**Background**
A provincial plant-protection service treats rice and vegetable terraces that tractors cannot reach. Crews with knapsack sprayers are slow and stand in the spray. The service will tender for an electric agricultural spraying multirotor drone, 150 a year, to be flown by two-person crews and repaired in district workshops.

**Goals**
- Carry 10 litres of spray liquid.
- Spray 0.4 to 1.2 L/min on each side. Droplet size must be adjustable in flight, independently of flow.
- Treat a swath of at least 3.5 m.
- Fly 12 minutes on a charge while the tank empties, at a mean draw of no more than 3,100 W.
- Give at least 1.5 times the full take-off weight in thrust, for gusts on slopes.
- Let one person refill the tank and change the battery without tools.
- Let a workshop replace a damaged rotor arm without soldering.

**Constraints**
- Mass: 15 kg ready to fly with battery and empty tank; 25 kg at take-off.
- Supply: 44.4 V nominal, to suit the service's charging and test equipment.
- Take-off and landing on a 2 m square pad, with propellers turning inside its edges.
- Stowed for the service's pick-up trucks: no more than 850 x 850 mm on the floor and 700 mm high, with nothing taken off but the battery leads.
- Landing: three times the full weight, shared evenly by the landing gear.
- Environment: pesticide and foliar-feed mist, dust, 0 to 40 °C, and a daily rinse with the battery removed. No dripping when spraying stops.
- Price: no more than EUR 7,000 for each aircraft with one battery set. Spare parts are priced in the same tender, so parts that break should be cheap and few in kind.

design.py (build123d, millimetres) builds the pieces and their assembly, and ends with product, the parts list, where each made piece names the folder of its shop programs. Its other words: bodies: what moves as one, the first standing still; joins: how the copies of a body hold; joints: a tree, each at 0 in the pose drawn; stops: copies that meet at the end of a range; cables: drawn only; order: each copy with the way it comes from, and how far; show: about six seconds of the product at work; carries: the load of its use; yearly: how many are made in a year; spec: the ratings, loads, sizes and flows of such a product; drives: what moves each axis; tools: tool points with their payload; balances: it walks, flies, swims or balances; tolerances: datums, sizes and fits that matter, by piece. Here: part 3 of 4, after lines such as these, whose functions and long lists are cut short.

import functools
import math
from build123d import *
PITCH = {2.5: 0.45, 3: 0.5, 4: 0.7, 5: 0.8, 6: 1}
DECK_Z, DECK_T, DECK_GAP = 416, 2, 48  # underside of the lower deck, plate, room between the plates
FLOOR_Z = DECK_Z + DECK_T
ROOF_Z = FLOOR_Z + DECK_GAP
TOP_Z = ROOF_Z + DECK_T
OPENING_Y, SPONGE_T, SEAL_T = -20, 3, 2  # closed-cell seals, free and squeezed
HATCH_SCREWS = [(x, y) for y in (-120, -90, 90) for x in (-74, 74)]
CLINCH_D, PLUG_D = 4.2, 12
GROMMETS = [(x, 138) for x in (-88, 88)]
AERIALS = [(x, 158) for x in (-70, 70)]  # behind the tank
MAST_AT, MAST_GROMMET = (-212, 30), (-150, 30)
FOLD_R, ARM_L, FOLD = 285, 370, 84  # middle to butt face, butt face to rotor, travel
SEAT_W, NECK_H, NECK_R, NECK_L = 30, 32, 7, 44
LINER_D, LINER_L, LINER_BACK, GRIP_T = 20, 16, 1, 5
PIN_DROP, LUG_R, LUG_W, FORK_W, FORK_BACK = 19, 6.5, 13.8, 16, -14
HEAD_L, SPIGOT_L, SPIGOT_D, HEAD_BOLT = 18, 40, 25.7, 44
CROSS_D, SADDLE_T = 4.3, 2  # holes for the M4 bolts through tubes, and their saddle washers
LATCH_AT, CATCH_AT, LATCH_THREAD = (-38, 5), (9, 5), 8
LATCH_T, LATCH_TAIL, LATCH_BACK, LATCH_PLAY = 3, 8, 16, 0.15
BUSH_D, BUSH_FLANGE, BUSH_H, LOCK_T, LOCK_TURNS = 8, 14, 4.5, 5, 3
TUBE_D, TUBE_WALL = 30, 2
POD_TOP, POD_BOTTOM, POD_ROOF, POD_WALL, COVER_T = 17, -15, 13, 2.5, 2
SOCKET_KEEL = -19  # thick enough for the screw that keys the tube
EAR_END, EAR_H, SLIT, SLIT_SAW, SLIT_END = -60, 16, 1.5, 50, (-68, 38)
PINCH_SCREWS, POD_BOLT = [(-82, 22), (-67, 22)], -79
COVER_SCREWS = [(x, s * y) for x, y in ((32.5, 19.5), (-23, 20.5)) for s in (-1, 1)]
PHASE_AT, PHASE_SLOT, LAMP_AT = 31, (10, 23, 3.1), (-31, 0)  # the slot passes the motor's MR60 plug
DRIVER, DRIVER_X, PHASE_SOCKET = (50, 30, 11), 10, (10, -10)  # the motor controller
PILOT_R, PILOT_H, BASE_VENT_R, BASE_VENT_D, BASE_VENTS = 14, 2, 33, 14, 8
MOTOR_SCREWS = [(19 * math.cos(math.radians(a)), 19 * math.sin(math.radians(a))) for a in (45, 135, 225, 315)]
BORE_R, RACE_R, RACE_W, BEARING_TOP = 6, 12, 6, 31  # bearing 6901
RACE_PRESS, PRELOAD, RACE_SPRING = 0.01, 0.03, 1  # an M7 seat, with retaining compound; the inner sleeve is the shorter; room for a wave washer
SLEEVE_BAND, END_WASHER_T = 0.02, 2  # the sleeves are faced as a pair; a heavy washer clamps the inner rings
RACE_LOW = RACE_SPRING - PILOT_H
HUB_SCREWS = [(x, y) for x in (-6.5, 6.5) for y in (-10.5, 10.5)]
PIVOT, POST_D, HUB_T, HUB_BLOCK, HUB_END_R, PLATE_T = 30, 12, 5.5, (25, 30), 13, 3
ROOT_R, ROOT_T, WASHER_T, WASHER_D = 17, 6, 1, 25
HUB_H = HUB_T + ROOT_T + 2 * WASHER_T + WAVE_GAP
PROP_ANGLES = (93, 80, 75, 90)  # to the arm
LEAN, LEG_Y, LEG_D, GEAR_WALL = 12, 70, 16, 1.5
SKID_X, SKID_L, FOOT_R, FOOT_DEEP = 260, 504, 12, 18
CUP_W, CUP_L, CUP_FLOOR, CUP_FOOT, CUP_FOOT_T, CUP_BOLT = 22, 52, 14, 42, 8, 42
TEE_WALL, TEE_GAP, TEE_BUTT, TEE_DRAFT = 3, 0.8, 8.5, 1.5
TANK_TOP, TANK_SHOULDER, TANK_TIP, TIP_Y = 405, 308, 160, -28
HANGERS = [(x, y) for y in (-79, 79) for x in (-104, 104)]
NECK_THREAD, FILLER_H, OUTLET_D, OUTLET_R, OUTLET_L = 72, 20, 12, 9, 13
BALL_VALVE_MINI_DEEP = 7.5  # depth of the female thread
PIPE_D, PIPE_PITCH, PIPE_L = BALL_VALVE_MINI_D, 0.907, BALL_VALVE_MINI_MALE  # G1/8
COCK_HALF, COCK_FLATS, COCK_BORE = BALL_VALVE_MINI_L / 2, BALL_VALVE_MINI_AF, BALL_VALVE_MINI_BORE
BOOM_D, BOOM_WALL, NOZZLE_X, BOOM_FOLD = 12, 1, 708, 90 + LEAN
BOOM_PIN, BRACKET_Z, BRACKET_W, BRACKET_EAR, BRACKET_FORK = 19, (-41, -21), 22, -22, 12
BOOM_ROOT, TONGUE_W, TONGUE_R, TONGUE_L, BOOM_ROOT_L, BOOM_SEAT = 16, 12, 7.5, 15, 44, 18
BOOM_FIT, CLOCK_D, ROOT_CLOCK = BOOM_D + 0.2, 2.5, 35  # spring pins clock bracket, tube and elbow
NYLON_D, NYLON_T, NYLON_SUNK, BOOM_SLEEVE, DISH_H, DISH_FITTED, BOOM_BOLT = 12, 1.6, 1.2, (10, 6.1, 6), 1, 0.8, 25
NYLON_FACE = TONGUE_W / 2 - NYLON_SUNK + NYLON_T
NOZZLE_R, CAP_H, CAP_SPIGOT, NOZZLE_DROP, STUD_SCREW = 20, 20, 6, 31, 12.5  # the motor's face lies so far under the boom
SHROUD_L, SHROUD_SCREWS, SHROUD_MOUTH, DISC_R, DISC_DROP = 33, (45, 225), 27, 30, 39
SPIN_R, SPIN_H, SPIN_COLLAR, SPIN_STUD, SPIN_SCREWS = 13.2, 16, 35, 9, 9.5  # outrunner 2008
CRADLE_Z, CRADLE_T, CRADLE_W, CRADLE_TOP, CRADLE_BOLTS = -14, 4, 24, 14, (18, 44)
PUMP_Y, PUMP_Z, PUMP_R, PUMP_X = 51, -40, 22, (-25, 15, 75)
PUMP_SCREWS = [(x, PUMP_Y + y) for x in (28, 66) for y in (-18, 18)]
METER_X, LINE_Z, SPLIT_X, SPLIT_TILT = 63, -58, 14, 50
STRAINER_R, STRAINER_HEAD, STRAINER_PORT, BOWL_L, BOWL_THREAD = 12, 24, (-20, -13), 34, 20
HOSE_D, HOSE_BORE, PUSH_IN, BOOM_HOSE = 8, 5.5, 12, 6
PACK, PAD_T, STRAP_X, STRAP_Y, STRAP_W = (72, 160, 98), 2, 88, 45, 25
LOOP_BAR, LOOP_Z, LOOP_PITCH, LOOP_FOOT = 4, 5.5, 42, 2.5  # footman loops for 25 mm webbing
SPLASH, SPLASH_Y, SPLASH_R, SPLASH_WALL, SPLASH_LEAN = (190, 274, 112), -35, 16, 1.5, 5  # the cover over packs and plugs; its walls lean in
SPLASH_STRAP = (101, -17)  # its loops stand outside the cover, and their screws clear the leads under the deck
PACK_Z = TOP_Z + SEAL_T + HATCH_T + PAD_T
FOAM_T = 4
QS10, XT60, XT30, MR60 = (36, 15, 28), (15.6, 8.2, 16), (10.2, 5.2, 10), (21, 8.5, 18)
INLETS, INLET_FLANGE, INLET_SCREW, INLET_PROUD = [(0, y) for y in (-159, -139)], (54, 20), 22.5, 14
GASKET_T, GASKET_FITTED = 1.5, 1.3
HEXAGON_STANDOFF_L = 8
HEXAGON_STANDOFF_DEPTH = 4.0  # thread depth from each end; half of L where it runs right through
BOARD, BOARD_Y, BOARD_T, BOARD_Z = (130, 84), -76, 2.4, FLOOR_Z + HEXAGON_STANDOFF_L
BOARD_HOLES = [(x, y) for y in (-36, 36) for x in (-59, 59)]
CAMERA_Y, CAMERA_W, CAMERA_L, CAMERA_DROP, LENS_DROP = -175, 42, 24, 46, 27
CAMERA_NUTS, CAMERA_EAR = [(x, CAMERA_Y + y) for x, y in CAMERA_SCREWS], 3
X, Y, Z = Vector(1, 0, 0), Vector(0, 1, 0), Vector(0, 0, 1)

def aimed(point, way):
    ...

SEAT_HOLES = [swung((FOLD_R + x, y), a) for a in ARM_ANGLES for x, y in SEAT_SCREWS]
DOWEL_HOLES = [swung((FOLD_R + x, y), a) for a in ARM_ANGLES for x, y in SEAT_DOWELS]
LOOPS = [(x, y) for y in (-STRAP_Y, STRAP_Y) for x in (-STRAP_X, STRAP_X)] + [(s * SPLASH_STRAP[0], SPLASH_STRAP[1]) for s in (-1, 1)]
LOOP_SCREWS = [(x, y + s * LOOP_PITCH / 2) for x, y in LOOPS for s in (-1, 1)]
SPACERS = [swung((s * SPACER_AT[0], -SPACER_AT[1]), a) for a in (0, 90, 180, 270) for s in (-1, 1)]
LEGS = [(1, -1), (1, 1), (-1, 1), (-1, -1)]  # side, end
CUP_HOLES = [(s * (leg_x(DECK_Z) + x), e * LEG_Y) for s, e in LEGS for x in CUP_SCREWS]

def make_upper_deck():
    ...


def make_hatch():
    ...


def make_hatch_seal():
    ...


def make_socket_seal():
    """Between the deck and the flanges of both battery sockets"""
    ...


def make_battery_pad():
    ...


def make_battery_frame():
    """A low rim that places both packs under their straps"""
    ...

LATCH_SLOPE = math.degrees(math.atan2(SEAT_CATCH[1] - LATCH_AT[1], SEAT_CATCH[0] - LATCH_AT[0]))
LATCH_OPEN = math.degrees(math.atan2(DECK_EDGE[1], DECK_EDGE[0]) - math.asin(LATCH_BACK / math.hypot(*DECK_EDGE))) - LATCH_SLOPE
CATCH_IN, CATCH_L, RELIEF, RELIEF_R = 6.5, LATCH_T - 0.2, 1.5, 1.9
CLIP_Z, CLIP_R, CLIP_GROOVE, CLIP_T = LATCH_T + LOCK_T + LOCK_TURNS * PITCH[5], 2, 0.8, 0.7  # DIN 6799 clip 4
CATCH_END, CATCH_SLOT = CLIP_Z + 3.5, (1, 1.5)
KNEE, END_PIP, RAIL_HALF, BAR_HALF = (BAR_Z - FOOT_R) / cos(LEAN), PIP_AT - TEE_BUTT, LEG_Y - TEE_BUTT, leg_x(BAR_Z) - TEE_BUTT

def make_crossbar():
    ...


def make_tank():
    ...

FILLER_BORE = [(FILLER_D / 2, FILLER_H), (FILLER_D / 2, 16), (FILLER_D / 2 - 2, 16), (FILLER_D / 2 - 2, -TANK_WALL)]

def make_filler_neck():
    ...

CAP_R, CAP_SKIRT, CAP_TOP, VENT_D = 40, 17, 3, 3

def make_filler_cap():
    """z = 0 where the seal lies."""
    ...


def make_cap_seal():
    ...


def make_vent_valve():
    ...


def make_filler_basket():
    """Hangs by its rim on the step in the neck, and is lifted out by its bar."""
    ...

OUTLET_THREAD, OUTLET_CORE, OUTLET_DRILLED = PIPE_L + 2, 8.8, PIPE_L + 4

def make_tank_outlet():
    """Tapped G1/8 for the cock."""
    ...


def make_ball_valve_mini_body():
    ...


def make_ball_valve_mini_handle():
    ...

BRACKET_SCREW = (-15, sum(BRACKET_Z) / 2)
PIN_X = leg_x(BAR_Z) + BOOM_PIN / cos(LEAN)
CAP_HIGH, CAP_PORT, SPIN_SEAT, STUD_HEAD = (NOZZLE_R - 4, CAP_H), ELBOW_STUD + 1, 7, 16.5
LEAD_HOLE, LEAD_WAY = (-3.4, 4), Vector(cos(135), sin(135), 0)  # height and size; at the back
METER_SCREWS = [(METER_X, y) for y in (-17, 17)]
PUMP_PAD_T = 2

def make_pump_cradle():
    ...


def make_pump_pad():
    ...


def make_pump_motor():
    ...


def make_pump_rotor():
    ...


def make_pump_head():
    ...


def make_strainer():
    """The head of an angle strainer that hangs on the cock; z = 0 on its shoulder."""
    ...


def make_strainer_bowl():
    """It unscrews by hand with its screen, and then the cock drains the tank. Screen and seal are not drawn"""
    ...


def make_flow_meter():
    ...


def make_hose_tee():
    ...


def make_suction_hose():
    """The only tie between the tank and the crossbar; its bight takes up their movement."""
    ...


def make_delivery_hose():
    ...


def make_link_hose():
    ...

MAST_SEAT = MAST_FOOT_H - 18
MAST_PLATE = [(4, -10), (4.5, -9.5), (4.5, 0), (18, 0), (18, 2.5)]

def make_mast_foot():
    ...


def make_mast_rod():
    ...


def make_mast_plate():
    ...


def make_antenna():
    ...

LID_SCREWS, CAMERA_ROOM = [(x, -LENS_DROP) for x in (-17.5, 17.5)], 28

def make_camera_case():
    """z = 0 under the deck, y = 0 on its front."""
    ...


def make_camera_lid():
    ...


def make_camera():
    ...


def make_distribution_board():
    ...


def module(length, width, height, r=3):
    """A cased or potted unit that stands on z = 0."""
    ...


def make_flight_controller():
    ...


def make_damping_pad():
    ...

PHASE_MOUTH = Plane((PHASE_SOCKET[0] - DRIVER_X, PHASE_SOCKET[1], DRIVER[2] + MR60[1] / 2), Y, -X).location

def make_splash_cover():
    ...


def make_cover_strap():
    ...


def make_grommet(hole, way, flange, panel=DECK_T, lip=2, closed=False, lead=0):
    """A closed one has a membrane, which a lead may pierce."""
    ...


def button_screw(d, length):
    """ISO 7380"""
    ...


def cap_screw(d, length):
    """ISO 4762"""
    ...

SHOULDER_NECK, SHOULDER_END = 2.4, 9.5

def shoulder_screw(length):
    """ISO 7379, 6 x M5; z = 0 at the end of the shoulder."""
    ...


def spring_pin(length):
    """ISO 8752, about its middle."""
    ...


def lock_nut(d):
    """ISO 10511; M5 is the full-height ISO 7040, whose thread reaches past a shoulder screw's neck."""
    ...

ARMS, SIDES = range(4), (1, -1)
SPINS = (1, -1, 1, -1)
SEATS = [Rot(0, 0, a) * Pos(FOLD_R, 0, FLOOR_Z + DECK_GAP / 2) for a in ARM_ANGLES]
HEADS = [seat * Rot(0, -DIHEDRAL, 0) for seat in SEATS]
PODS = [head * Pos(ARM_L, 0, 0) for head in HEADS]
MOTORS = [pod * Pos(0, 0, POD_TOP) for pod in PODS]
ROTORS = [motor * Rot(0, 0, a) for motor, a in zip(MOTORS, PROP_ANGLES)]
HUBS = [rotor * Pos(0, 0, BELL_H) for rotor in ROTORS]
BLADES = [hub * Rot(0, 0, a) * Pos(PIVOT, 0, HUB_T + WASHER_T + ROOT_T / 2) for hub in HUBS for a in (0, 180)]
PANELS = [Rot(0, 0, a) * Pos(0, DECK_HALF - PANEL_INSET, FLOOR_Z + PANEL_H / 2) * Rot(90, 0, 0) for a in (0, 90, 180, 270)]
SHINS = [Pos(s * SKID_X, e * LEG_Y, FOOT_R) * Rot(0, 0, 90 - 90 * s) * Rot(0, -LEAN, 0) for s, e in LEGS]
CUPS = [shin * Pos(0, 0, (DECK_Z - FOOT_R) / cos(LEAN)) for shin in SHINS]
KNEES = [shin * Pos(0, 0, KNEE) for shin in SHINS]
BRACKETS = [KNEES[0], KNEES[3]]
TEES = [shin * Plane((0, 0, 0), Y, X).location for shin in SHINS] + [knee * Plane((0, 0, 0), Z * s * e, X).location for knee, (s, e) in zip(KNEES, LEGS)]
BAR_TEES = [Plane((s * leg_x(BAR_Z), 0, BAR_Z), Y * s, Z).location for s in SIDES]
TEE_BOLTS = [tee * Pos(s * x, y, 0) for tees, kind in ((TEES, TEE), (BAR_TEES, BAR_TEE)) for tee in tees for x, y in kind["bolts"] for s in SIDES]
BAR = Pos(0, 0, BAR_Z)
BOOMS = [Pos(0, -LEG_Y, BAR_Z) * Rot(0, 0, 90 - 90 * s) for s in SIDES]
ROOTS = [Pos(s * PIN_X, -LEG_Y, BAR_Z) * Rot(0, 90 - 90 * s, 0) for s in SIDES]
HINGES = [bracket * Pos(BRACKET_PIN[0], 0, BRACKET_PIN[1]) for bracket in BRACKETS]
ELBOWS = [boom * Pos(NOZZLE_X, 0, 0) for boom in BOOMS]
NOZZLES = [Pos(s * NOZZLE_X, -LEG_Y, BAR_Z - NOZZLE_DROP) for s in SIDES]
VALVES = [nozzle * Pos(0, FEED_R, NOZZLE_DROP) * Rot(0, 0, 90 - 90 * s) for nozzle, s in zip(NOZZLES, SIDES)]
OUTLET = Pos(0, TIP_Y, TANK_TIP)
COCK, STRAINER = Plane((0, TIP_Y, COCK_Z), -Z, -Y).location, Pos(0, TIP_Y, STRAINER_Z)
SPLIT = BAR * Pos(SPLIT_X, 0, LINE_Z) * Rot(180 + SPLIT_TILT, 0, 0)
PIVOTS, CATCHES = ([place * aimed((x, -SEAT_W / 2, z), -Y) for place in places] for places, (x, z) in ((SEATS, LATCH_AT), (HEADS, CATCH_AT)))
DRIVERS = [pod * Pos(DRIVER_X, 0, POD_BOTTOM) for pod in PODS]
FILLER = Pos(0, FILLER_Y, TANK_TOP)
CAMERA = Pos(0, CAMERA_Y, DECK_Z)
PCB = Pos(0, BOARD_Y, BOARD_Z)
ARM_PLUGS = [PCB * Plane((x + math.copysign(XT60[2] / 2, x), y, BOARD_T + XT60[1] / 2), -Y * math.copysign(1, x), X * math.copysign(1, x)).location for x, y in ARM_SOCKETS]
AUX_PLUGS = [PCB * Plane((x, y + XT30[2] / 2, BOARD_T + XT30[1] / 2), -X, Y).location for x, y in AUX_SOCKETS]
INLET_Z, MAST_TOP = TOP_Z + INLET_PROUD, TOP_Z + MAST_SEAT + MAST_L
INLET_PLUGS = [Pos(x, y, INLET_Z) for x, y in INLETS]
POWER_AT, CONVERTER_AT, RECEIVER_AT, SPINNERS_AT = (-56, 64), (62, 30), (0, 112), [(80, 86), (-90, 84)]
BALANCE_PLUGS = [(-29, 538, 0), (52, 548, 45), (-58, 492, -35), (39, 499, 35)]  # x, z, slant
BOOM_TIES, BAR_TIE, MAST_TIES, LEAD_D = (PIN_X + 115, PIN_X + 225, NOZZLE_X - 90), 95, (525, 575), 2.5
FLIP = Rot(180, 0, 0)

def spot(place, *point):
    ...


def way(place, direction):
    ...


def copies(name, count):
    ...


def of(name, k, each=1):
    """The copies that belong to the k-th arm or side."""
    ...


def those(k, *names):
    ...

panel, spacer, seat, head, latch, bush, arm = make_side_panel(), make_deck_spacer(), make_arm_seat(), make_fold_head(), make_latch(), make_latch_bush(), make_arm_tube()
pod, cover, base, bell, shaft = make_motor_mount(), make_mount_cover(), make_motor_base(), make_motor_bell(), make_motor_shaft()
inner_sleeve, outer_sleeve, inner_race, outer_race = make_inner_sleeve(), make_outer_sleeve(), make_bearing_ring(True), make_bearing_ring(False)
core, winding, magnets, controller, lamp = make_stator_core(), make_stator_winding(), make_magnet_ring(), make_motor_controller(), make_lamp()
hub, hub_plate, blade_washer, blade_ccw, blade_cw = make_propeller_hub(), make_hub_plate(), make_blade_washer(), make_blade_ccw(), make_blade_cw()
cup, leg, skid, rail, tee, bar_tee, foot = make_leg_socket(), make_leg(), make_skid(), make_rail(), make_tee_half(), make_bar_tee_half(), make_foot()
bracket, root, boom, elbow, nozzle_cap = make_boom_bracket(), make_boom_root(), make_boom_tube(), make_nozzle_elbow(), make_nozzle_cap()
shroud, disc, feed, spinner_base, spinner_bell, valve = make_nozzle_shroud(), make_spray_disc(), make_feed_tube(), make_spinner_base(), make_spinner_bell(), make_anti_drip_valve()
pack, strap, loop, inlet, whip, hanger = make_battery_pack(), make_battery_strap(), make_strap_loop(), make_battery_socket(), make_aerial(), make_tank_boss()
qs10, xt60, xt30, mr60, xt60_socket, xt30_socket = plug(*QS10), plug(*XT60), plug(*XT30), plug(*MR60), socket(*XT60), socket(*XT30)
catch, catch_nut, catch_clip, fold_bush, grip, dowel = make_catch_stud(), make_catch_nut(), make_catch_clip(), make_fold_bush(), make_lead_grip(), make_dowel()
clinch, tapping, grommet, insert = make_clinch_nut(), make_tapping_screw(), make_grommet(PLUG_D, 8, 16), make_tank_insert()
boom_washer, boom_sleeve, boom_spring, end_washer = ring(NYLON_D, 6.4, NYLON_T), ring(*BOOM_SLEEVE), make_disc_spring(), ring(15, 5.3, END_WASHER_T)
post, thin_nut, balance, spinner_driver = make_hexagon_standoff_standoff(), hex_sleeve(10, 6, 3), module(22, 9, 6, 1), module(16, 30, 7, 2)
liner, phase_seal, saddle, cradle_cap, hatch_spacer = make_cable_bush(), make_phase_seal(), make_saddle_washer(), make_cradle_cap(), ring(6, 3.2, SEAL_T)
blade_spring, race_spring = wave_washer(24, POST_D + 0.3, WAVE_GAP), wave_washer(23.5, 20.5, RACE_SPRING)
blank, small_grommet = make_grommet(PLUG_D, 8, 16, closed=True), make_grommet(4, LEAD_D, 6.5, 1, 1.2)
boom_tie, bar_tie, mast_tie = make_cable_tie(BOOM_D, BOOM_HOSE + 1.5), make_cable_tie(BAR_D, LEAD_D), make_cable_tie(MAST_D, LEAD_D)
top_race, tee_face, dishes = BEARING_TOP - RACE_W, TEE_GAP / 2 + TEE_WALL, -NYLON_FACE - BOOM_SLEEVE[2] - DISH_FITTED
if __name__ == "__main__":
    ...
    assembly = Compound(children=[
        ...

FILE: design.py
        Pos(0, 0, ROOF_Z) * make_upper_deck(),  # Upper deck-1
        *[place * panel for place in PANELS],  # Side panel
        *[Pos(x, y, FLOOR_Z) * spacer for x, y in SPACERS],  # Deck spacer
        *[place * seat for place in SEATS],  # Arm seat
        *[Pos(x, y, DECK_Z) * dowel for x, y in DOWEL_HOLES],  # Seat dowel
        *[Pos(x, y, DECK_Z) * FLIP * button_screw(4, 8) for x, y in SEAT_HOLES],  # Lower deck screw
        *[Pos(x, y, DECK_Z) * FLIP * cap_screw(4, 10) for x, y in SPACERS],  # Spacer screw
        *[Pos(x, y, TOP_Z) * button_screw(4, 8) for x, y in SEAT_HOLES + SPACERS],  # Upper deck screw
        Pos(0, 0, TOP_Z + (SEAL_T - SPONGE_T) / 2) * make_hatch_seal(),  # Hatch seal-1
        *[Pos(x, y, TOP_Z) * hatch_spacer for x, y in HATCH_SCREWS],  # Hatch spacer
        *[Pos(x, y, ROOF_Z) * blank for x, y in HANGERS],  # Deck plug
        Pos(0, 0, TOP_Z + SEAL_T) * make_hatch(),  # Hatch-1
        *[Pos(x, y, ROOF_Z) * FLIP * clinch for x, y in HATCH_SCREWS],  # Hatch nut
        *[Pos(x, y, PACK_Z - PAD_T) * button_screw(3, 8) for x, y in HATCH_SCREWS],  # Hatch screw
        Pos(0, 0, PACK_Z - PAD_T) * make_battery_pad(),  # Battery pad-1
        Pos(0, 0, PACK_Z - PAD_T) * make_battery_frame(),  # Battery frame-1
        *[Pos(s * (PACK[0] / 2 + 0.1), 0, PACK_Z) * pack for s in (-1, 1)],  # Battery pack
        *[Pos(x, -PACK[1] / 2, z) * Rot(0, a, 0) * Rot(90, 0, 0) * balance for x, z, a in BALANCE_PLUGS],  # Balance plug
        Pos(-41, -PACK[1] / 2, PACK_Z + PACK[2] - 8) * Rot(90, 0, 0) * module(16, 22, 12, 2),  # Charge plug-1
        *[Pos(x, y, TOP_Z) * loop for x, y in LOOPS],  # Strap loop
        *[Pos(x, y, ROOF_Z) * FLIP * clinch for x, y in LOOP_SCREWS],  # Loop nut
        *[Pos(x, y, TOP_Z + LOOP_FOOT) * button_screw(3, 8) for x, y in LOOP_SCREWS],  # Loop screw
        *[Pos(0, s * STRAP_Y, TOP_Z + LOOP_Z) * strap for s in (-1, 1)],  # Battery strap
        Pos(0, 0, ROOF_Z - (GASKET_T + GASKET_FITTED) / 2) * make_socket_seal(),  # Socket seal-1
        *[place * inlet for place in INLET_PLUGS],  # Battery socket
        *[Pos(x + s * INLET_SCREW, y, TOP_Z) * button_screw(3, 8) for x, y in INLETS for s in SIDES],  # Battery socket screw
        *[place * qs10 for place in INLET_PLUGS],  # Battery plug
        Pos(0, SPLASH_Y, TOP_Z) * make_splash_cover(),  # Splash cover-1
        Pos(0, SPLASH_STRAP[1], TOP_Z + LOOP_Z) * make_cover_strap(),  # Cover strap-1
        PCB * make_distribution_board(),  # Distribution board-1
        *[Pos(x, BOARD_Y + y, FLOOR_Z) * post for x, y in BOARD_HOLES],  # Board post
        *[Pos(x, BOARD_Y + y, DECK_Z) * FLIP * button_screw(3, 5) for x, y in BOARD_HOLES],  # Post screw
        *[PCB * Pos(x, y, BOARD_T) * button_screw(3, 6) for x, y in BOARD_HOLES],  # Board screw
        *[place * xt60_socket for place in ARM_PLUGS],  # Arm socket
        *[place * xt60 for place in ARM_PLUGS],  # Arm plug
        *[place * xt30_socket for place in AUX_PLUGS],  # Auxiliary socket
        *[place * xt30 for place in AUX_PLUGS],  # Auxiliary plug
        Pos(0, 0, FLOOR_Z) * make_damping_pad(),  # Damping pad-1
        Pos(0, 0, FLOOR_Z + FOAM_T) * make_flight_controller(),  # Flight controller-1
        Pos(*POWER_AT, FLOOR_Z) * module(30, 44, 12),  # Power module-1
        Pos(*CONVERTER_AT, FLOOR_Z) * module(30, 44, 8),  # Converter-1
        Pos(*RECEIVER_AT, FLOOR_Z) * module(46, 30, 13),  # Receiver-1
        *[Pos(x, y, FLOOR_Z) * spinner_driver for x, y in SPINNERS_AT],  # Atomiser controller
        *[Pos(x, y, DECK_Z) * whip for x, y in AERIALS],  # Aerial
        *[Pos(x, y, FLOOR_Z) * thin_nut for x, y in AERIALS],  # Aerial nut
        *[Pos(x, y, DECK_Z) * grommet for x, y in GROMMETS],  # Grommet
        Pos(*MAST_GROMMET, ROOF_Z) * make_grommet(PLUG_D, 8, 16, closed=True, lead=LEAD_D),  # Mast grommet-1
        Pos(*MAST_AT, TOP_Z) * make_mast_foot(),  # Mast foot-1
        Pos(*MAST_AT, ROOF_Z) * FLIP * button_screw(4, 10),  # Mast screw-1
        Pos(*MAST_AT, TOP_Z + MAST_SEAT) * make_mast_rod(),  # Mast rod-1
        Pos(*MAST_AT, MAST_TOP) * make_mast_plate(),  # Mast plate-1
        Pos(*MAST_AT, MAST_TOP + MAST_PLATE[-1][1]) * make_antenna(),  # Satellite antenna-1
        CAMERA * make_camera_case(),  # Camera case-1
        CAMERA * Pos(0, 0, -LENS_DROP) * make_camera(),  # Camera-1
        CAMERA * Pos(0, CAMERA_L, 0) * make_camera_lid(),  # Camera lid-1
        *[CAMERA * aimed((x, CAMERA_L + 2, z), Y) * tapping for x, z in LID_SCREWS],  # Camera screw
        *[Pos(x, y, FLOOR_Z) * clinch for x, y in CAMERA_NUTS],  # Camera nut
        *[Pos(x, y, DECK_Z - CAMERA_EAR) * FLIP * button_screw(3, 8) for x, y in CAMERA_NUTS],  # Camera bolt
        *[place * head for place in HEADS],  # Fold head
        *[place * aimed((-LINER_L - LINER_BACK, 0, 0), X) * liner for place in SEATS],  # Cable bush
        *[place * Plane((LINER_BACK, 0, 0), Y, X).location * grip for place in HEADS],  # Lead grip
        *[place * aimed((0, SEAT_W / 2, -PIN_DROP), -Y) * shoulder_screw(SEAT_W) for place in HEADS],  # Fold bolt
        *[place * aimed((0, SEAT_W / 2, -PIN_DROP), Y) * lock_nut(5) for place in HEADS],  # Fold nut
        *[place * aimed((0, s * LUG_W / 2, -PIN_DROP), Y * s) * fold_bush for place in HEADS for s in SIDES],  # Fold bush
        *[place * Pos(LATCH_AT[0], -SEAT_W / 2, LATCH_AT[1]) * Rot(90, 0, 0) * Rot(0, 0, LATCH_SLOPE) * latch for place in SEATS],  # Latch
        *[place * bush for place in PIVOTS],  # Latch bush
        *[place * Pos(0, 0, BUSH_H) * button_screw(5, 10) for place in PIVOTS],  # Latch screw
        *[place * catch for place in CATCHES],  # Catch stud
        *[place * Pos(0, 0, LATCH_T) * catch_nut for place in CATCHES],  # Catch nut
        *[place * Pos(0, 0, CLIP_Z) * catch_clip for place in CATCHES],  # Catch clip
        *[place * Pos(HEAD_L, 0, 0) * Rot(0, 90, 0) * arm for place in HEADS],  # Arm tube
        *[place * aimed((HEAD_BOLT, s * (TUBE_D / 2 + SADDLE_T), 0), Y * s) * button_screw(4, 8) for place in HEADS for s in SIDES],  # Head bolt
        *[place * Plane((HEAD_BOLT, s * TUBE_D / 2, 0), X, Y * s).location * saddle for place in HEADS for s in SIDES],  # Saddle washer
        *[place * pod for place in PODS],  # Motor mount
        *[place * Pos(x, y, EAR_H / 2) * cap_screw(4, 16) for place in PODS for x, y in PINCH_SCREWS],  # Pinch screw
        *[place * Pos(POD_BOLT, 0, SOCKET_KEEL) * FLIP * button_screw(4, 6) for place in PODS],  # Mount bolt
        *[place * Pos(0, 0, POD_BOTTOM - COVER_T) * cover for place in PODS],  # Mount cover
        *[place * Pos(PHASE_AT, 0, POD_ROOF) * phase_seal for place in PODS],  # Phase seal
        *[place * Pos(x, y, POD_BOTTOM - COVER_T) * FLIP * button_screw(3, 8) for place in PODS for x, y in COVER_SCREWS],  # Cover screw
        *[place * controller for place in DRIVERS],  # Motor controller
        *[place * PHASE_MOUTH * mr60 for place in DRIVERS],  # Phase plug
        *[place * Pos(*LAMP_AT, POD_BOTTOM + 1) * FLIP * lamp for place in PODS],  # Lamp
        *[place * base for place in MOTORS],  # Motor base
        *[place * Pos(x, y, POD_ROOF) * FLIP * cap_screw(4, 12) for place in PODS for x, y in MOTOR_SCREWS],  # Motor screw
        *[place * core for place in MOTORS],  # Stator core
        *[place * winding for place in MOTORS],  # Stator winding
        *[place * Pos(0, 0, z) * outer_race for place in MOTORS for z in (RACE_LOW, top_race)],  # Bearing outer ring
        *[place * Pos(0, 0, z) * inner_race for place in MOTORS for z in (RACE_LOW + PRELOAD, top_race)],  # Bearing inner ring
        *[place * Pos(0, 0, -PILOT_H) * race_spring for place in MOTORS],  # Bearing spring
        *[place * Pos(0, 0, RACE_LOW + RACE_W) * outer_sleeve for place in MOTORS],  # Outer sleeve
        *[place * Pos(0, 0, RACE_LOW + RACE_W + PRELOAD) * inner_sleeve for place in MOTORS],  # Inner sleeve
        *[place * bell for place in ROTORS],  # Motor bell
        *[place * magnets for place in ROTORS],  # Magnet ring
        *[place * shaft for place in ROTORS],  # Motor shaft
        *[place * Pos(0, 0, RACE_LOW + PRELOAD - END_WASHER_T) * end_washer for place in ROTORS],  # Shaft washer
        *[place * Pos(0, 0, RACE_LOW + PRELOAD - END_WASHER_T) * FLIP * button_screw(5, 10) for place in ROTORS],  # Shaft screw
        *[place * hub for place in HUBS],  # Propeller hub
        *[place * Pos(0, 0, HUB_H) * hub_plate for place in HUBS],  # Hub plate
        *[place * Pos(x, y, HUB_H + PLATE_T) * button_screw(3, 25) for place in HUBS for x, y in HUB_SCREWS],  # Hub screw
        *[place * Pos(s * PIVOT, 0, HUB_H + PLATE_T) * button_screw(5, 10) for place in HUBS for s in SIDES],  # Blade screw
        *[place * Pos(0, 0, z) * blade_washer for place in BLADES for z in (-ROOT_T / 2 - WASHER_T, ROOT_T / 2)],  # Blade washer
        *[place * Pos(0, 0, ROOT_T / 2 + WASHER_T) * blade_spring for place in BLADES],  # Blade spring
        *[place * blade_ccw for i, place in enumerate(BLADES) if SPINS[i // 2] > 0],  # Blade CCW
        *[place * blade_cw for i, place in enumerate(BLADES) if SPINS[i // 2] < 0],  # Blade CW
        *[place * cup for place in CUPS],  # Leg socket
        *[Pos(x, y, FLOOR_Z) * button_screw(4, 10) for x, y in CUP_HOLES],  # Leg socket screw
        *[place * aimed((0, s * e * CUP_W / 2, -CUP_BOLT), Y * s * e) * cap_screw(4, 30) for place, (s, e) in zip(CUPS, LEGS)],  # Leg bolt
        *[place * aimed((0, -s * e * CUP_W / 2, -CUP_BOLT), -Y * s * e) * lock_nut(4) for place, (s, e) in zip(CUPS, LEGS)],  # Leg nut
        *[place * Pos(0, 0, TEE_BUTT) * leg for place in SHINS],  # Leg
        *[place * Pos(0, LEG_Y - SKID_L / 2, 0) * Rot(-90, 0, 0) * skid for place in SHINS[::2]],  # Skid
        *[aimed((s * SKID_X, e * SKID_L / 2, FOOT_R), -Y * e) * foot for s, e in LEGS],  # Foot
        *[place * Pos(0, TEE_BUTT, 0) * Rot(-90, 0, 0) * rail for place in KNEES[::2]],  # Rail
        BAR * Pos(-BAR_HALF, 0, 0) * Rot(0, 90, 0) * make_crossbar(),  # Crossbar-1
        *[place * Rot(0, a, 0) * tee for place in TEES for a in (0, 180)],  # Tee half
        *[place * Rot(0, a, 0) * bar_tee for place in BAR_TEES for a in (0, 180)],  # Crossbar tee half
        *[place * Pos(0, 0, tee_face) * cap_screw(3, 12) for place in TEE_BOLTS],  # Tee bolt
        *[place * Pos(0, 0, -tee_face) * FLIP * lock_nut(3) for place in TEE_BOLTS],  # Tee nut
        make_tank(),  # Tank-1
        *[Pos(x, y, TANK_TOP) * hanger for x, y in HANGERS],  # Tank boss
        *[Pos(x, y, DECK_Z) * insert for x, y in HANGERS],  # Tank insert
        *[Pos(x, y, FLOOR_Z) * button_screw(5, 10) for x, y in HANGERS],  # Tank screw
        FILLER * make_filler_neck(),  # Filler neck-1
        FILLER * Pos(0, 0, FILLER_BORE[1][1]) * make_filler_basket(),  # Filler basket-1
        FILLER * Pos(0, 0, FILLER_H + SEAL_T) * make_filler_cap(),  # Filler cap-1
        FILLER * Pos(0, 0, FILLER_H + SEAL_T) * make_vent_valve(),  # Vent valve-1
        FILLER * Pos(0, 0, FILLER_H + SEAL_T - SPONGE_T) * make_cap_seal(),  # Cap seal-1
        OUTLET * make_tank_outlet(),  # Tank outlet-1
        COCK * make_ball_valve_mini_body(),  # Cock-1
        COCK * make_ball_valve_mini_handle(),  # Cock handle-1
        STRAINER * make_strainer(),  # Strainer-1
        STRAINER * Pos(0, 0, -STRAINER_HEAD) * make_strainer_bowl(),  # Strainer bowl-1
        BAR * make_pump_cradle(),  # Pump cradle-1
        *[BAR * Pos(x, 0, 0) * cradle_cap for x in CRADLE_BOLTS],  # Cradle cap
        *[BAR * Pos(x, 0, CRADLE_TOP) * button_screw(4, 35) for x in CRADLE_BOLTS],  # Cradle bolt
        *[BAR * Pos(x, 0, CRADLE_Z) * FLIP * lock_nut(4) for x in CRADLE_BOLTS],  # Cradle nut
        BAR * Pos(0, 0, CRADLE_Z - PUMP_PAD_T) * make_pump_pad(),  # Pump pad-1
        BAR * make_pump_motor(),  # Pump motor-1
        BAR * make_pump_head(),  # Pump head-1
        BAR * make_pump_rotor(),  # Pump rotor-1
        *[BAR * Pos(x, y, CRADLE_Z + CRADLE_T) * button_screw(3, 12) for x, y in PUMP_SCREWS],  # Pump screw
        BAR * make_flow_meter(),  # Flow meter-1
        *[BAR * Pos(x, y, CRADLE_Z + CRADLE_T) * button_screw(3, 10) for x, y in METER_SCREWS],  # Meter screw
        BAR * make_suction_hose(),  # Suction hose-1
        BAR * make_delivery_hose(),  # Delivery hose-1
        BAR * aimed((SPLIT_X + 19 - PUSH_IN, 0, LINE_Z), X) * make_link_hose(),  # Link hose-1
        SPLIT * make_hose_tee(),  # Hose tee-1
        *[place * bracket for place in BRACKETS],  # Boom bracket

        *[place * aimed((BRACKET_SCREW[0], -BRACKET_W / 2, BRACKET_SCREW[1]), -Y) * cap_screw(4, 20) for place in BRACKETS],  # Bracket screw
        *[place * aimed((0, 0, BRACKET_SCREW[1]), Y) * spring_pin(20) for place in BRACKETS],  # Bracket pin
        *[place * aimed((0, BRACKET_W / 2, 0), -Y) * shoulder_screw(BOOM_BOLT) for place in HINGES],  # Boom bolt
        *[place * aimed((0, BRACKET_W / 2, 0), Y) * lock_nut(5) for place in HINGES],  # Boom nut
        *[place * aimed((0, s * NYLON_FACE, 0), -Y * s) * boom_washer for place in HINGES for s in SIDES],  # Boom washer
        *[place * aimed((0, -NYLON_FACE, 0), -Y) * boom_sleeve for place in HINGES],  # Boom sleeve
        *[place * aimed((0, dishes + s * DISH_H, 0), -Y * s) * boom_spring for place in HINGES for s in SIDES],  # Boom spring
        *[place * root for place in ROOTS],  # Boom root
        *[place * Pos(PIN_X + BOOM_SEAT, 0, 0) * Rot(0, 90, 0) * boom for place in BOOMS],  # Boom tube
        *[place * aimed((x, 0, 0), Y) * spring_pin(16) for place in BOOMS for x in (PIN_X + ROOT_CLOCK, NOZZLE_X)],  # Boom pin
        *[place * elbow for place in ELBOWS],  # Nozzle elbow
        *[place * nozzle_cap for place in NOZZLES],  # Nozzle cap
        *[place * aimed((-STUD_HEAD, 0, STUD_SCREW), -X) * cap_screw(3, 20) for place in NOZZLES],  # Elbow screw
        *[place * feed for place in NOZZLES],  # Feed tube
        *[place * valve for place in VALVES],  # Anti-drip valve
        *[place * FLIP * spinner_base for place in NOZZLES],  # Atomiser stator
        *[place * FLIP * spinner_bell for place in NOZZLES],  # Atomiser rotor
        *[place * Pos(0, s * SPIN_SCREWS, SPIN_SEAT) * cap_screw(3, 10) for place in NOZZLES for s in SIDES],  # Atomiser screw
        *[place * shroud for place in NOZZLES],  # Nozzle shroud
        *[place * aimed(LEAD_WAY * (NOZZLE_R - 1) + Z * LEAD_HOLE[0], LEAD_WAY) * small_grommet for place in NOZZLES],  # Nozzle grommet
        *[place * Plane((x, 0, 0), Y * s, X).location * boom_tie for place, s in zip(BOOMS, SIDES) for x in BOOM_TIES],  # Boom tie
        *[BAR * Plane((s * BAR_TIE, 0, 0), Y, X).location * bar_tie for s in SIDES],  # Crossbar tie
        *[Pos(*MAST_AT, z) * mast_tie for z in MAST_TIES],  # Mast tie
        *[place * Rot(0, 0, a) * aimed((NOZZLE_R, 0, CAP_SPIGOT / 2), X) * button_screw(2.5, 5) for place in NOZZLES for a in SHROUD_SCREWS],  # Shroud screw
        *[place * disc for place in NOZZLES],  # Spray disc
    ])


# ---------------------------------------------------------------- the product
ALU, BLACK, BRIGHT = "aluminium 6061-T6", "black anodised", "aluminium"
CARBON = "carbon fibre"  # with glass outer plies, which insulate it from the aluminium
WORLD = Location()


def made(name, material, finish, **more):
    return {name: {"folder": name.lower().replace(" ", "_"), "material": material, "finish": finish, **more}}


def unit(sold_as, material, finish, grams, **more):
    return {"bought": sold_as, "material": material, "finish": finish, "grams": grams, **more}


def standard(sold_as, *names):
    return {name: {"bought": sold_as, **({"finish": "blackened steel"} if sold_as.startswith(("ISO7380", "ISO4762")) else {})} for name in names}


def thread(d, start, end, male=False, pitch=None):
    return {"male": male, "d": d, "pitch": pitch or PITCH[d], "from": list(start), "to": list(end)}


MOTOR = "frameless outrunner motor 8118, 100 KV, 36 slots, 42 magnets, 50 V 60 A"
SPINNER = "sealed atomiser motor, brushless 20 x 8 stator, 900 rpm/V, 12 V 5 A, long shaft with cross hole and M5 end"
PUMP = "diaphragm pump with brushless motor 44 V 60 W, 5 L/min, 3.5 bar, IP67, with controller and check valves"
BATTERY = "lithium polymer battery pack 6S 22.2 V 16 Ah 15 C with protection and thermistor"
BALL_VALVE = "mini ball valve G1/8, male to female, T handle, 15 bar"
FILTER = "angle strainer 80 mesh with screw-off bowl, G1/8 male to push-in 8 mm"

pieces = {
    **made("Lower deck", CARBON, "black plastic"), **made("Upper deck", CARBON, "black plastic"), **made("Side panel", "aluminium 5052-H32", BLACK), **made("Deck spacer", ALU, BLACK),
    **made("Hatch", ALU, BLACK), **made("Hatch seal", "foam", "black foam"), **made("Battery pad", "rubber EPDM", "black rubber"), **made("Damping pad", "foam", "grey foam"),
    **made("Arm seat", ALU, BLACK), **made("Fold head", ALU, BLACK), **made("Latch", "stainless steel 420", "blackened steel"), **made("Latch bush", "stainless steel 303", "stainless steel"),
    **made("Catch stud", "stainless steel 420", "stainless steel", threads=[thread(5, Z * -CATCH_IN, Z * -RELIEF, True), thread(5, Z * (CATCH_L + RELIEF), Z * CATCH_END, True)]),
    **made("Lead grip", "rubber EPDM", "black rubber"), **made("Socket seal", "rubber EPDM", "black rubber"), **made("Tank boss", "HDPE", "#dcd8da plastic"),
    **made("Cable bush", "PVC", "black plastic"), **made("Arm tube", CARBON, "black plastic"), **made("Motor mount", ALU, BLACK), **made("Mount cover", ALU, BLACK),
    **made("Motor base", ALU, BLACK), **made("Motor bell", ALU, BLACK), **made("Motor shaft", "stainless steel 303", "stainless steel"),
    **made("Inner sleeve", ALU, BRIGHT), **made("Outer sleeve", ALU, BRIGHT),
    **made("Propeller hub", "aluminium 7075-T6", BLACK), **made("Hub plate", ALU, BLACK), **made("Blade washer", "acetal (POM)", "white plastic"),
    **made("Blade CCW", "PA6-GF30", "#2b2a30 plastic"), **made("Blade CW", "PA6-GF30", "#2b2a30 plastic"),
    **made("Leg socket", ALU, BRIGHT), **made("Leg", ALU, BLACK), **made("Skid", "aluminium 7075-T6", BLACK), **made("Rail", ALU, BLACK), **made("Crossbar", ALU, BLACK),
    **made("Tee half", "PA6-GF30", "black plastic"), **made("Crossbar tee half", "PA6-GF30", "black plastic"), **made("Foot", "rubber EPDM", "black rubber"),
    **made("Tank", "HDPE", "#dcd8da plastic"), **made("Tank outlet", "HDPE", "#dcd8da plastic", threads=[thread(PIPE_D, Z * -OUTLET_L, Z * (OUTLET_THREAD - OUTLET_L), pitch=PIPE_PITCH)]),
    **made("Filler neck", "HDPE", "#dcd8da plastic", threads=[thread(NECK_THREAD, Z * 7, Z * FILLER_H, True, 2)]),
    **made("Filler cap", "HDPE", "black plastic", threads=[thread(NECK_THREAD, Z * -CAP_SKIRT, Z * -4, pitch=2)]),
    **made("Cap seal", "foam", "black foam"), **made("Filler basket", "PA12", "white plastic"), **made("Splash cover", "HDPE", "#dcd8da plastic"),
    **made("Phase seal", "rubber EPDM", "black rubber"), **made("Cradle cap", "PA12", "black plastic"), **made("Battery frame", "PA12", "black plastic"), **made("Pump cradle", "PA12", "black plastic"), **made("Pump pad", "rubber EPDM", "black rubber"),
    **made("Boom bracket", ALU, BRIGHT), **made("Boom root", ALU, BRIGHT), **made("Boom tube", ALU, BLACK),
    **made("Nozzle elbow", ALU, BLACK), **made("Nozzle cap", ALU, "red anodised"),
    **made("Nozzle shroud", ALU, BLACK), **made("Spray disc", "acetal (POM)", "black plastic"), **made("Feed tube", "stainless steel 316", "stainless steel"),
    **made("Mast foot", ALU, BLACK), **made("Mast rod", "aluminium 7075-T6", "grey anodised"), **made("Mast plate", ALU, "grey anodised"),
    **made("Camera case", "PA12", "black plastic"), **made("Camera lid", "PA12", "black plastic"), **made("Distribution board", "FR4", "green"),
    "Stator core": unit(MOTOR, "electrical steel", "steel", 286),
    "Stator winding": unit(MOTOR, "copper", "copper", 110),
    "Magnet ring": unit(MOTOR, "steel and neodymium", "nickel", 182),
    "Motor controller": unit("field-oriented motor controller 12S 80 A, potted, with an MR60 socket and a 20 mA lamp output", "epoxy and aluminium", "black plastic", 60),
    "Atomiser stator": unit(SPINNER, "aluminium and copper", "copper", 20, threads=[thread(3, (0, s * SPIN_SCREWS, 0), (0, s * SPIN_SCREWS, 3)) for s in SIDES]),
    "Atomiser rotor": unit(SPINNER, "aluminium and steel", "grey anodised", 18, threads=[thread(5, Z * SPIN_COLLAR, Z * (SPIN_COLLAR + SPIN_STUD), True)]),
    "Atomiser controller": unit("brushless speed controller 12 V 20 A", "board in shrink sleeve", "blue plastic", 8),
    "Pump motor": unit(PUMP, "aluminium and copper", BLACK, 200, threads=[thread(3, (x, y, CRADLE_Z - PUMP_PAD_T), (x, y, CRADLE_Z - PUMP_PAD_T - 7)) for x, y in PUMP_SCREWS]),
    "Pump rotor": unit(PUMP, "stainless steel", "stainless steel", 98),
    "Pump head": unit(PUMP, "nylon", "black plastic", 90),
    "Flow meter": unit("turbine flow meter 0.2 to 6 L/min, 5 V pulses, push-in 8 mm", "acetal", "black plastic", 35, threads=[thread(3, (x, y, CRADLE_Z), (x, y, CRADLE_Z - 6)) for x, y in METER_SCREWS]),
    "Cock": unit(BALL_VALVE, "brass", "brass", 45, threads=[thread(PIPE_D, X * -COCK_HALF, X * (PIPE_L - COCK_HALF), True, PIPE_PITCH),
                                                           thread(PIPE_D, X * COCK_HALF, X * (COCK_HALF - BALL_VALVE_MINI_DEEP), pitch=PIPE_PITCH)]),
    "Cock handle": unit(BALL_VALVE, "brass and nylon", "black plastic", 6),
    "Strainer": unit(FILTER, "acetal", "black plastic", 13, threads=[thread(PIPE_D, Z * 0, Z * PIPE_L, True, PIPE_PITCH), thread(BOWL_THREAD, Z * -STRAINER_HEAD, Z * (6 - STRAINER_HEAD), pitch=1.5)]),
    "Strainer bowl": unit(FILTER, "nylon", "#b5772e plastic", 10, threads=[thread(BOWL_THREAD, Z * 0, Z * 5, True, 1.5)]),
    "Anti-drip valve": unit("diaphragm anti-drip valve, opens at 0.7 bar, elbow, push-in 6 to 4 mm", "acetal and FKM", "black plastic", 6),
    "Vent valve": unit("umbrella and duckbill valve 14 mm for a 3 mm hole, lets air in at 5 mbar and out at 30", "silicone", "red rubber", 0.2, flexible=True),
    "Hose tee": unit("push-in reducing tee 8 to 6 to 6 mm", "pbt", "black plastic", 8),
    "Suction hose": unit("polyurethane hose 8 x 5.5, 170 long", "TPU", "clear", 6, flexible=True),
    "Delivery hose": unit("polyurethane hose 8 x 5.5, 205 long", "TPU", "clear", 7, flexible=True),
    "Link hose": unit("polyurethane hose 8 x 5.5, 31 long", "TPU", "clear", 1, flexible=True),
    "Battery pack": unit(BATTERY, "lithium polymer cells in shrink sleeve", "#17151a plastic", 2000),
    "Balance plug": unit(BATTERY, "nylon", "white plastic", 1),
    "Charge plug": unit(BATTERY, "nylon", "yellow plastic", 7),
    "Battery strap": unit("hook-and-loop battery strap 25 x 600", "webbing", "#45444f fabric", 14, flexible=True),
    "Cover strap": unit("hook-and-loop battery strap 25 x 700", "webbing", "#45444f fabric", 16, flexible=True),
    "Strap loop": unit("footman loop for 25 mm webbing, two holes 3.4 at 42", "nylon", "black plastic", 1.2),
    "Battery plug": unit("QS10-S anti-spark plug 180 A, 300 A peak", "nylon and brass", "yellow plastic", 28),
    "Battery socket": unit("QS10-S panel socket 180 A, 300 A peak", "nylon and brass", "yellow plastic", 30,
                           threads=[thread(3, *[(s * INLET_SCREW, 0, z - INLET_PROUD - DECK_T - GASKET_FITTED) for z in (0, -5)]) for s in SIDES]),
    "Phase plug": unit("MR60 three-pole plug 60 A", "nylon and brass", "yellow plastic", 5),
    "Arm socket": unit("XT60PW board socket 60 A", "nylon and brass", "yellow plastic", 4),
    "Arm plug": unit("XT60 plug 60 A", "nylon and brass", "yellow plastic", 4),
    "Auxiliary socket": unit("XT30PW board socket 15 A", "nylon and brass", "yellow plastic", 1),
    "Auxiliary plug": unit("XT30 plug 15 A", "nylon and brass", "yellow plastic", 1),
    "Flight controller": unit("spraying flight controller 5 V, three inertial units, two barometers", "aluminium case", "dark grey anodised", 85),
    "Power module": unit("power module 12S to 5 V 3 A with voltage sensing", "aluminium case", BLACK, 28),
    "Converter": unit("step-down converter 12S to 12 V 10 A", "aluminium case", BRIGHT, 25),
    "Receiver": unit("radio and video link 2.4 GHz, 5 V, two aerial ports", "plastic case", "black plastic", 18),
    "Aerial": unit("whip aerial 2.4 GHz with bulkhead thread M6", "plastic and brass", "black plastic", 7, threads=[thread(6, Z * 0, Z * 8, True)]),
    "Satellite antenna": unit("satellite receiver and compass 5 V, 54 mm disc", "plastic case", "#a9b0b5 plastic", 34),
    "Camera": unit("board camera 12 V, 28 x 28, wide lens", "plastic and glass", "black plastic", 15),
    "Lamp": {"bought": "LED 5", "finish": "red plastic"},
    **{name: unit(f"shoulder screw 6 x {length}, M5, ISO 7379, 12.9", "alloy steel", "blackened steel", grams, threads=[thread(5, Z * -SHOULDER_NECK, Z * -SHOULDER_END, True)])
       for name, length, grams in (("Fold bolt", SEAT_W, 10.4), ("Boom bolt", BOOM_BOLT, 9.3))},
    "Fold bush": unit("flanged composite bush 6 x 8 x 4, flange 12", "steel and PTFE", "steel", 1.13),
    "Catch nut": unit("flat knurled nut M5, 20 across, 5 high", "stainless steel", "stainless steel", 9, threads=[thread(5, Z * 0, Z * LOCK_T)]),
    "Boom spring": unit("disc spring DIN 2093 A, 12.5 x 6.2 x 0.7, 660 N", "spring steel", "blackened steel", 0.51, flexible=True),
    "Boom sleeve": unit("aluminium round spacer M6 x 6, plain, bore 6.1, outside 10", "aluminium", BRIGHT, 0.8),
    "Blade spring": unit("wave washer 12.3 x 24 x 0.3, free 2.5, 70 N at 1.3", "stainless spring steel", "stainless steel", 0.8, flexible=True),
    "Bearing spring": unit("wave washer for a 24 mm bearing seat, 20.5 x 23.5 x 0.3, free 2.5, 40 N at 1", "spring steel", "steel", 0.25, flexible=True),
    **{name: unit(f"slotted spring pin ISO 8752 2.5 x {length}, heavy duty, 4.38 kN", "spring steel", "blackened steel", grams, flexible=True)
       for name, length, grams in (("Boom pin", 16, 0.37), ("Bracket pin", 20, 0.46))},
    "Board post": unit("hexagon standoff M3 x 8, female-female, 5.5 across flats, brass", "brass", "brass", 1.41,
                       threads=[thread(3, Z * end, Z * HEXAGON_STANDOFF_DEPTH) for end in (0, HEXAGON_STANDOFF_L)]),
    "Shaft washer": unit("heavy washer DIN 7349 M5, 5.3 x 15 x 2", "stainless steel", "stainless steel", 2.4),
    "Grommet": unit("rubber grommet for a 12 mm hole, 12 x 8, 2 mm panel", "rubber", "black rubber", 0.5, flexible=True),
    "Mast grommet": unit("rubber membrane grommet for a 12 mm hole, 2 mm panel, for a lead of 2 to 5 mm, IP67", "rubber", "black rubber", 0.6, flexible=True),
    "Deck plug": unit("rubber grommet for a 12 mm hole, 12 x 8, 2 mm panel, closed", "rubber", "black rubber", 0.6, flexible=True),
    "Nozzle grommet": unit("rubber grommet for a 4 mm hole, 4 x 2.5, 1 mm panel", "rubber", "black rubber", 0.1, flexible=True),
    "Hatch spacer": unit("round spacer M3 x 2, bore 3.2, outside 6, nylon", "nylon", "white plastic", 0.05),
    "Saddle washer": unit("saddle washer M4 for 30 mm tube, 12 across", "nylon", "black plastic", 0.3),
    **{f"{where} tie": unit("cable tie 2.5 x 100, nylon, 80 N", "pa66", "black plastic", 0.2, flexible=True) for where in ("Boom", "Crossbar", "Mast")},
    **standard("INSERT M5x8", "Tank insert"), **standard("ISO2338 3x8", "Seat dowel"), **standard("DIN6799 4", "Catch clip"),
    **standard("BEARING 6901", "Bearing outer ring", "Bearing inner ring"),
    **standard("ISO7380 M4x8", "Lower deck screw", "Upper deck screw", "Head bolt"), **standard("ISO7380 M4x10", "Leg socket screw", "Mast screw"),
    **standard("ISO7380 M3x8", "Hatch screw", "Battery socket screw", "Cover screw", "Camera bolt", "Loop screw"), **standard("ISO7380 M3x5", "Post screw"), **standard("ISO7380 M3x6", "Board screw"),
    **standard("ISO7380 M4x6", "Mount bolt"), **standard("ISO7380 M4x35", "Cradle bolt"), **standard("ISO7380 M3x25", "Hub screw"),
    **standard("ISO7380 M3x12", "Pump screw"), **standard("ISO7380 M3x10", "Meter screw"), **standard("ISO7380 M2.5x5", "Shroud screw"),
    **standard("ISO7380 M5x10", "Shaft screw", "Tank screw", "Latch screw", "Blade screw"),
    **standard("ISO4762 M4x10", "Spacer screw"), **standard("ISO4762 M3x20", "Elbow screw"), **standard("ISO4762 M4x30", "Leg bolt"), **standard("ISO4762 M4x20", "Bracket screw"),
    **standard("ISO4762 M4x16", "Pinch screw"), **standard("ISO4762 M4x12", "Motor screw"), **standard("ISO4762 M3x12", "Tee bolt"), **standard("ISO4762 M3x10", "Atomiser screw"),
    **standard("ISO7040 M5", "Fold nut", "Boom nut"), **standard("ISO10511 M4", "Leg nut", "Cradle nut"), **standard("ISO10511 M3", "Tee nut"),
    **standard("NYLON M6", "Boom washer"), **standard("ISO4035 M6", "Aerial nut"), **standard("CLINCH M3", "Hatch nut", "Camera nut", "Loop nut"),
    **standard("TAPPING 2.9x9.5", "Camera screw"),
}

BLADE_NAMES = [f"Blade {'CCW' if SPINS[i // 2] > 0 else 'CW'}-{i // 4 * 2 + i % 2 + 1}" for i in range(8)]
SIDE_NAMES = ("right", "left")
bodies = {"frame": ["Lower deck-1"], "pump shaft": ["Pump rotor-1"], "cap": ["Filler cap-1", "Cap seal-1", "Vent valve-1"], "cock": ["Cock handle-1"]}
joints = [{"name": "pump", "type": "hinge", "on": "frame", "moves": "pump shaft", "at": spot(BAR, 0, PUMP_Y, PUMP_Z), "axis": [1, 0, 0]},
          {"name": "filler cap", "type": "screw", "on": "frame", "moves": "cap", "at": spot(FILLER, 0, 0, 0), "axis": [0, 0, 1], "pitch": 2, "range": [0, 2880], "comes_out": True},
          {"name": "cock", "type": "hinge", "on": "frame", "moves": "cock", "at": spot(COCK, 0, 0, 0), "axis": [0, 1, 0], "range": [0, 90], "holds_by": ["Cock handle-1", "Cock-1"]}]
drives = [{"joint": "pump", "by": ["Pump motor-1", "Pump rotor-1"], "rated": 0.12, "peak": 0.2, "speed": 21000}]
stops = []
joins = [["Hatch-1", "Battery pad-1", "glue"], ["Hatch-1", "Battery frame-1", "glue"],
         *[[f"{deck} deck-1", panel, "glue"] for panel in copies("Side panel", 4) for deck in ("Lower", "Upper")],  # bedded in silicone, against the arm seats too
         # Pad and small boxes sit on double-sided tape
         ["Lower deck-1", "Damping pad-1", "glue"], ["Damping pad-1", "Flight controller-1", "glue"],
         *[["Lower deck-1", box, "glue"] for box in ["Power module-1", "Converter-1", "Receiver-1", *copies("Atomiser controller", 2)]],
         # Carbon can't be clinched, so these nuts are set in epoxy
         *[["Upper deck-1", nut, "glue"] for nut in copies("Hatch nut", 6) + copies("Loop nut", 12)], *[["Lower deck-1", nut, "glue"] for nut in copies("Camera nut", 2)],
         # Each strap runs round both packs too, and draws them down into their frame
         *[[f"Battery strap-{k + 1}", loop, "tie"] for k in range(2) for loop in of("Strap loop", k, 2)],
         *[["Cover strap-1", loop, "tie"] for loop in of("Strap loop", 2, 2)], ["Splash cover-1", "Upper deck-1", "rests"],  # this strap holds the cover down
         # These plugs hang on short leads of their packs and are tucked against them
         *[[f"Battery pack-{1 + (x > 0)}", f"Balance plug-{i + 1}", "glue"] for i, (x, _, _) in enumerate(BALANCE_PLUGS)], ["Battery pack-1", "Charge plug-1", "glue"],
         # The plugs hold by their sprung contacts and pull out by hand
         *[[f"{kind} socket-{i + 1}", f"{kind} plug-{i + 1}", "press"] for kind, count in (("Battery", 2), ("Arm", 4), ("Auxiliary", 3)) for i in range(count)],
         *[["Distribution board-1", outlet, "solder"] for outlet in copies("Arm socket", 4) + copies("Auxiliary socket", 3)],
         ["Mast foot-1", "Mast rod-1", "glue"], ["Mast rod-1", "Mast plate-1", "glue"], ["Mast plate-1", "Satellite antenna-1", "glue"],
         *[[tie, "Mast rod-1", "tie"] for tie in copies("Mast tie", 2)], *[[tie, "Crossbar-1", "tie"] for tie in copies("Crossbar tie", 2)],
         *[[tie, f"Boom tube-{k + 1}", "tie"] for k in range(2) for tie in of("Boom tie", k, 3)],
         *[["Tank-1", fitting, "weld"] for fitting in ["Filler neck-1", "Tank outlet-1", *copies("Tank boss", 4)]],  # spin-welded
         *[[boss, insert, "press"] for boss, insert in zip(copies("Tank boss", 4), copies("Tank insert", 4))],  # set hot
         ["Filler basket-1", "Filler neck-1", "rests"],
         # The hoses are held by the collets of push-in sockets
         *[[f"{hose} hose-1", f"{end}-1", "press"] for hose, ends in (("Suction", ("Strainer", "Pump head")), ("Delivery", ("Pump head", "Flow meter")), ("Link", ("Flow meter", "Hose tee"))) for end in ends]]
joins += [[f"Foot-{i + 1}", f"Skid-{1 + (s < 0)}", "press"] for i, (s, _) in enumerate(LEGS)]
# The tees' bolts also clamp the tubes, and every screw without a lock nut that goes into metal is set in threadlocker, and pipe threads in sealant; most are not listed

for k in ARMS:
    n, across, upright = k + 1, way(HEADS[k], Y), way(HEADS[k], Z)
    bodies[f"arm {n}"] = those(k, "Fold head", ("Fold bush", 2), "Catch stud", "Catch clip", "Lead grip", "Arm tube", ("Head bolt", 2), ("Saddle washer", 2), "Phase seal", "Motor mount", ("Pinch screw", 2),
                               "Mount bolt", "Mount cover", ("Cover screw", 4), "Motor controller", "Phase plug", "Lamp", "Motor base", ("Motor screw", 4), "Stator core", "Stator winding",
                               ("Bearing outer ring", 2), "Outer sleeve", "Bearing spring")
    bodies[f"rotor {n}"] = those(k, "Motor bell", "Magnet ring", "Motor shaft", "Shaft washer", "Shaft screw", ("Bearing inner ring", 2), "Inner sleeve", "Propeller hub", "Hub plate",
                                 ("Hub screw", 4), ("Blade screw", 2), ("Blade washer", 4), ("Blade spring", 2))
    bodies[f"latch {n}"], bodies[f"lock {n}"] = of("Latch", k), of("Catch nut", k)
    unlocked, latch_open = {f"lock {n}": 360 * LOCK_TURNS}, round(LATCH_OPEN, 1)
    stowed = {f"rotor {n}": (90 - PROP_ANGLES[k]) * SPINS[k], f"blade {n}a": 78, f"blade {n}b": -78, **unlocked, f"latch {n}": latch_open}
    joints += [{"name": f"fold {n}", "type": "hinge", "on": "frame", "moves": f"arm {n}", "at": spot(HEADS[k], 0, 0, -PIN_DROP), "axis": across, "range": [0, FOLD],
                "after": stowed, "holds_by": [f"Latch-{n}", f"Catch stud-{n}"]},
               {"name": f"latch {n}", "type": "hinge", "on": "frame", "moves": f"latch {n}", "at": spot(PIVOTS[k], 0, 0, 0), "axis": way(PIVOTS[k], Z),
                "range": [0, latch_open], "after": unlocked, "holds_by": [f"Catch nut-{n}", f"Latch-{n}"]},
               {"name": f"lock {n}", "type": "screw", "on": f"arm {n}", "moves": f"lock {n}", "at": spot(CATCHES[k], 0, 0, LATCH_T), "axis": way(CATCHES[k], Z), "pitch": PITCH[5],
                "range": [0, 360 * LOCK_TURNS]},
               {"name": f"rotor {n}", "type": "hinge", "on": f"arm {n}", "moves": f"rotor {n}", "at": spot(MOTORS[k], 0, 0, 0), "axis": way(MOTORS[k], Z * SPINS[k])}]
    stops += [{"joint": f"fold {n}", "at": at, "between": [f"Fold head-{n}", f"Arm seat-{n}"]} for at in (0, FOLD)]
    stops += [{"joint": f"latch {n}", "at": at, "between": [f"Latch-{n}", other]} for at, other in ((0, f"Catch stud-{n}"), (latch_open, "Upper deck-1"))]
    stops += [{"joint": f"lock {n}", "at": at, "between": [f"Catch nut-{n}", f"{other}-{n}"]} for at, other in ((0, "Latch"), (360 * LOCK_TURNS, "Catch clip"))]
    drives += [{"joint": f"rotor {n}", "by": [f"Stator core-{n}", f"Magnet ring-{n}"], "rated": 2.5, "peak": 5.7, "speed": 24400}]
    for i, letter in zip((2 * k, 2 * k + 1), "ab"):
        bodies[f"blade {n}{letter}"] = [BLADE_NAMES[i]]
        joints += [{"name": f"blade {n}{letter}", "type": "hinge", "on": f"rotor {n}", "moves": f"blade {n}{letter}", "at": spot(BLADES[i], 0, 0, 0), "axis": upright,
                    "range": [-90, 90], "holds_by": [f"Blade washer-{2 * i + 2}", BLADE_NAMES[i]]}]
        stops += [{"joint": f"blade {n}{letter}", "at": at, "between": [BLADE_NAMES[i], f"Propeller hub-{n}"]} for at in (-90, 90)]
    joins += [[f"{a}-{n}", f"{b}-{n}", how] for a, b, how in (("Fold head", "Arm tube", "glue"), ("Motor mount", "Arm tube", "clamp"), ("Mount cover", "Motor controller", "glue"),
              ("Mount cover", "Lamp", "glue"), ("Motor base", "Stator core", "glue"), ("Motor bell", "Magnet ring", "glue"), ("Motor bell", "Motor shaft", "glue"), ("Arm seat", "Cable bush", "glue"),
              ("Motor mount", "Phase seal", "press"), ("Fold head", "Lead grip", "press"), ("Motor controller", "Phase plug", "press"))]
    joins += [[f"{a}-{n}", b, "press"] for a, name in (("Fold head", "Fold bush"), ("Arm seat", "Seat dowel"), ("Motor base", "Bearing outer ring")) for b in of(name, k, 2)]
    joins += [[f"Fold head-{n}", f"Catch stud-{n}", "glue"], [f"Motor shaft-{n}", f"Shaft screw-{n}", "glue"]]  # both are set in threadlocker

for k, side in enumerate(SIDE_NAMES):
    n = k + 1
    bodies[f"{side} boom"] = those(k, "Boom root", ("Boom washer", 2), "Boom tube", ("Boom pin", 2), "Nozzle elbow", "Elbow screw", "Nozzle cap", "Feed tube", "Anti-drip valve", "Atomiser stator",
                                   ("Atomiser screw", 2), "Nozzle shroud", ("Shroud screw", 2), "Nozzle grommet", ("Boom tie", 3))
    bodies[f"{side} disc"] = those(k, "Atomiser rotor", "Spray disc")
    joints += [{"name": f"{side} boom", "type": "hinge", "on": "frame", "moves": f"{side} boom", "at": spot(ROOTS[k], 0, 0, 0), "axis": way(BOOMS[k], -Y), "range": [0, BOOM_FOLD],
                "holds_by": [f"Boom washer-{2 * n}", f"Boom sleeve-{n}"]},
               {"name": f"{side} disc", "type": "hinge", "on": f"{side} boom", "moves": f"{side} disc", "at": spot(NOZZLES[k], 0, 0, 0), "axis": [0, 0, -1]}]  # this way round, drag tightens the disc
    stops += [{"joint": f"{side} boom", "at": at, "between": [f"Boom root-{n}", other]} for at, other in ((0, f"Boom bracket-{n}"), (BOOM_FOLD, f"Tee half-{9 + 6 * k}"))]
    drives += [{"joint": f"{side} disc", "by": [f"Atomiser stator-{n}", f"Atomiser rotor-{n}"], "rated": 0.03, "peak": 0.05, "speed": 54000}]
    joins += [[f"Boom bracket-{n}", f"Leg-{1 + 3 * k}", "clamp"], [f"Boom root-{n}", f"Boom tube-{n}", "glue"], [f"Boom tube-{n}", f"Nozzle elbow-{n}", "glue"], [f"Nozzle cap-{n}", f"Feed tube-{n}", "glue"],
              [f"Feed tube-{n}", f"Anti-drip valve-{n}", "press"], [f"Boom bracket-{n}", f"Bracket pin-{n}", "press"], [f"Boom root-{n}", f"Boom pin-{2 * n - 1}", "press"],
              [f"Nozzle elbow-{n}", f"Boom pin-{2 * n}", "press"], *[[f"Boom root-{n}", washer, "glue"] for washer in of("Boom washer", k, 2)]]


def stations(body, place, *rows):
    """Rows of a point and the cable's heading there."""
    return [[body, spot(place, *row[:3]), way(place, Vector(row[3:]).normalized())] for row in rows]


def fixed(*rows):
    return stations("frame", WORLD, *rows)


def cable(d, colour, *runs):
    return {"d": d, "finish": colour if colour == "clear" else f"{colour} rubber", "through": [station for run in runs for station in run]}


# Supply rails
#   44.4 V, 78 A in hover with a full tank, 200 A for seconds: two packs, by QS10-S plugs (180 A, 300 A peak) and 6 AWG leads to the varnished distribution board,
#     where three 60 A fuses side by side join them in series. Pulling either plug cuts every drive.
#   44.4 V, 20 A an arm, which its controller holds to 48 A at the peak, each behind a 60 A fuse: XT60 and 12 AWG to each motor controller;
#     an MR60 plug and three phase leads to its stator; its 20 mA output lights the lamp.
#   44.4 V, 2 A, fused: XT30 to the pump's own controller.
# 12 V, 10 A, fused: XT30 to the converter, which feeds both atomiser controllers and the camera; a three-core lead to each atomiser.
#   5 V, 3 A, fused: XT30 to the power module, which feeds the flight controller, and through it receiver, satellite antenna and flow meter.
# Signals: a pulse lead from the flight controller to each motor controller, to the pump and to each atomiser controller. The rotors have no brakes or encoders.
# Leads of several cores are drawn as one, and the small signal plugs at their ends are left off
ROW_Z = FLOOR_Z + 12  # the flight controller's sockets
cables = []
PHASE_PLUG_END, TWIST_R, TWIST_TURNS = PHASE_SOCKET[0] - MR60[2] * 0.8, 7, 2
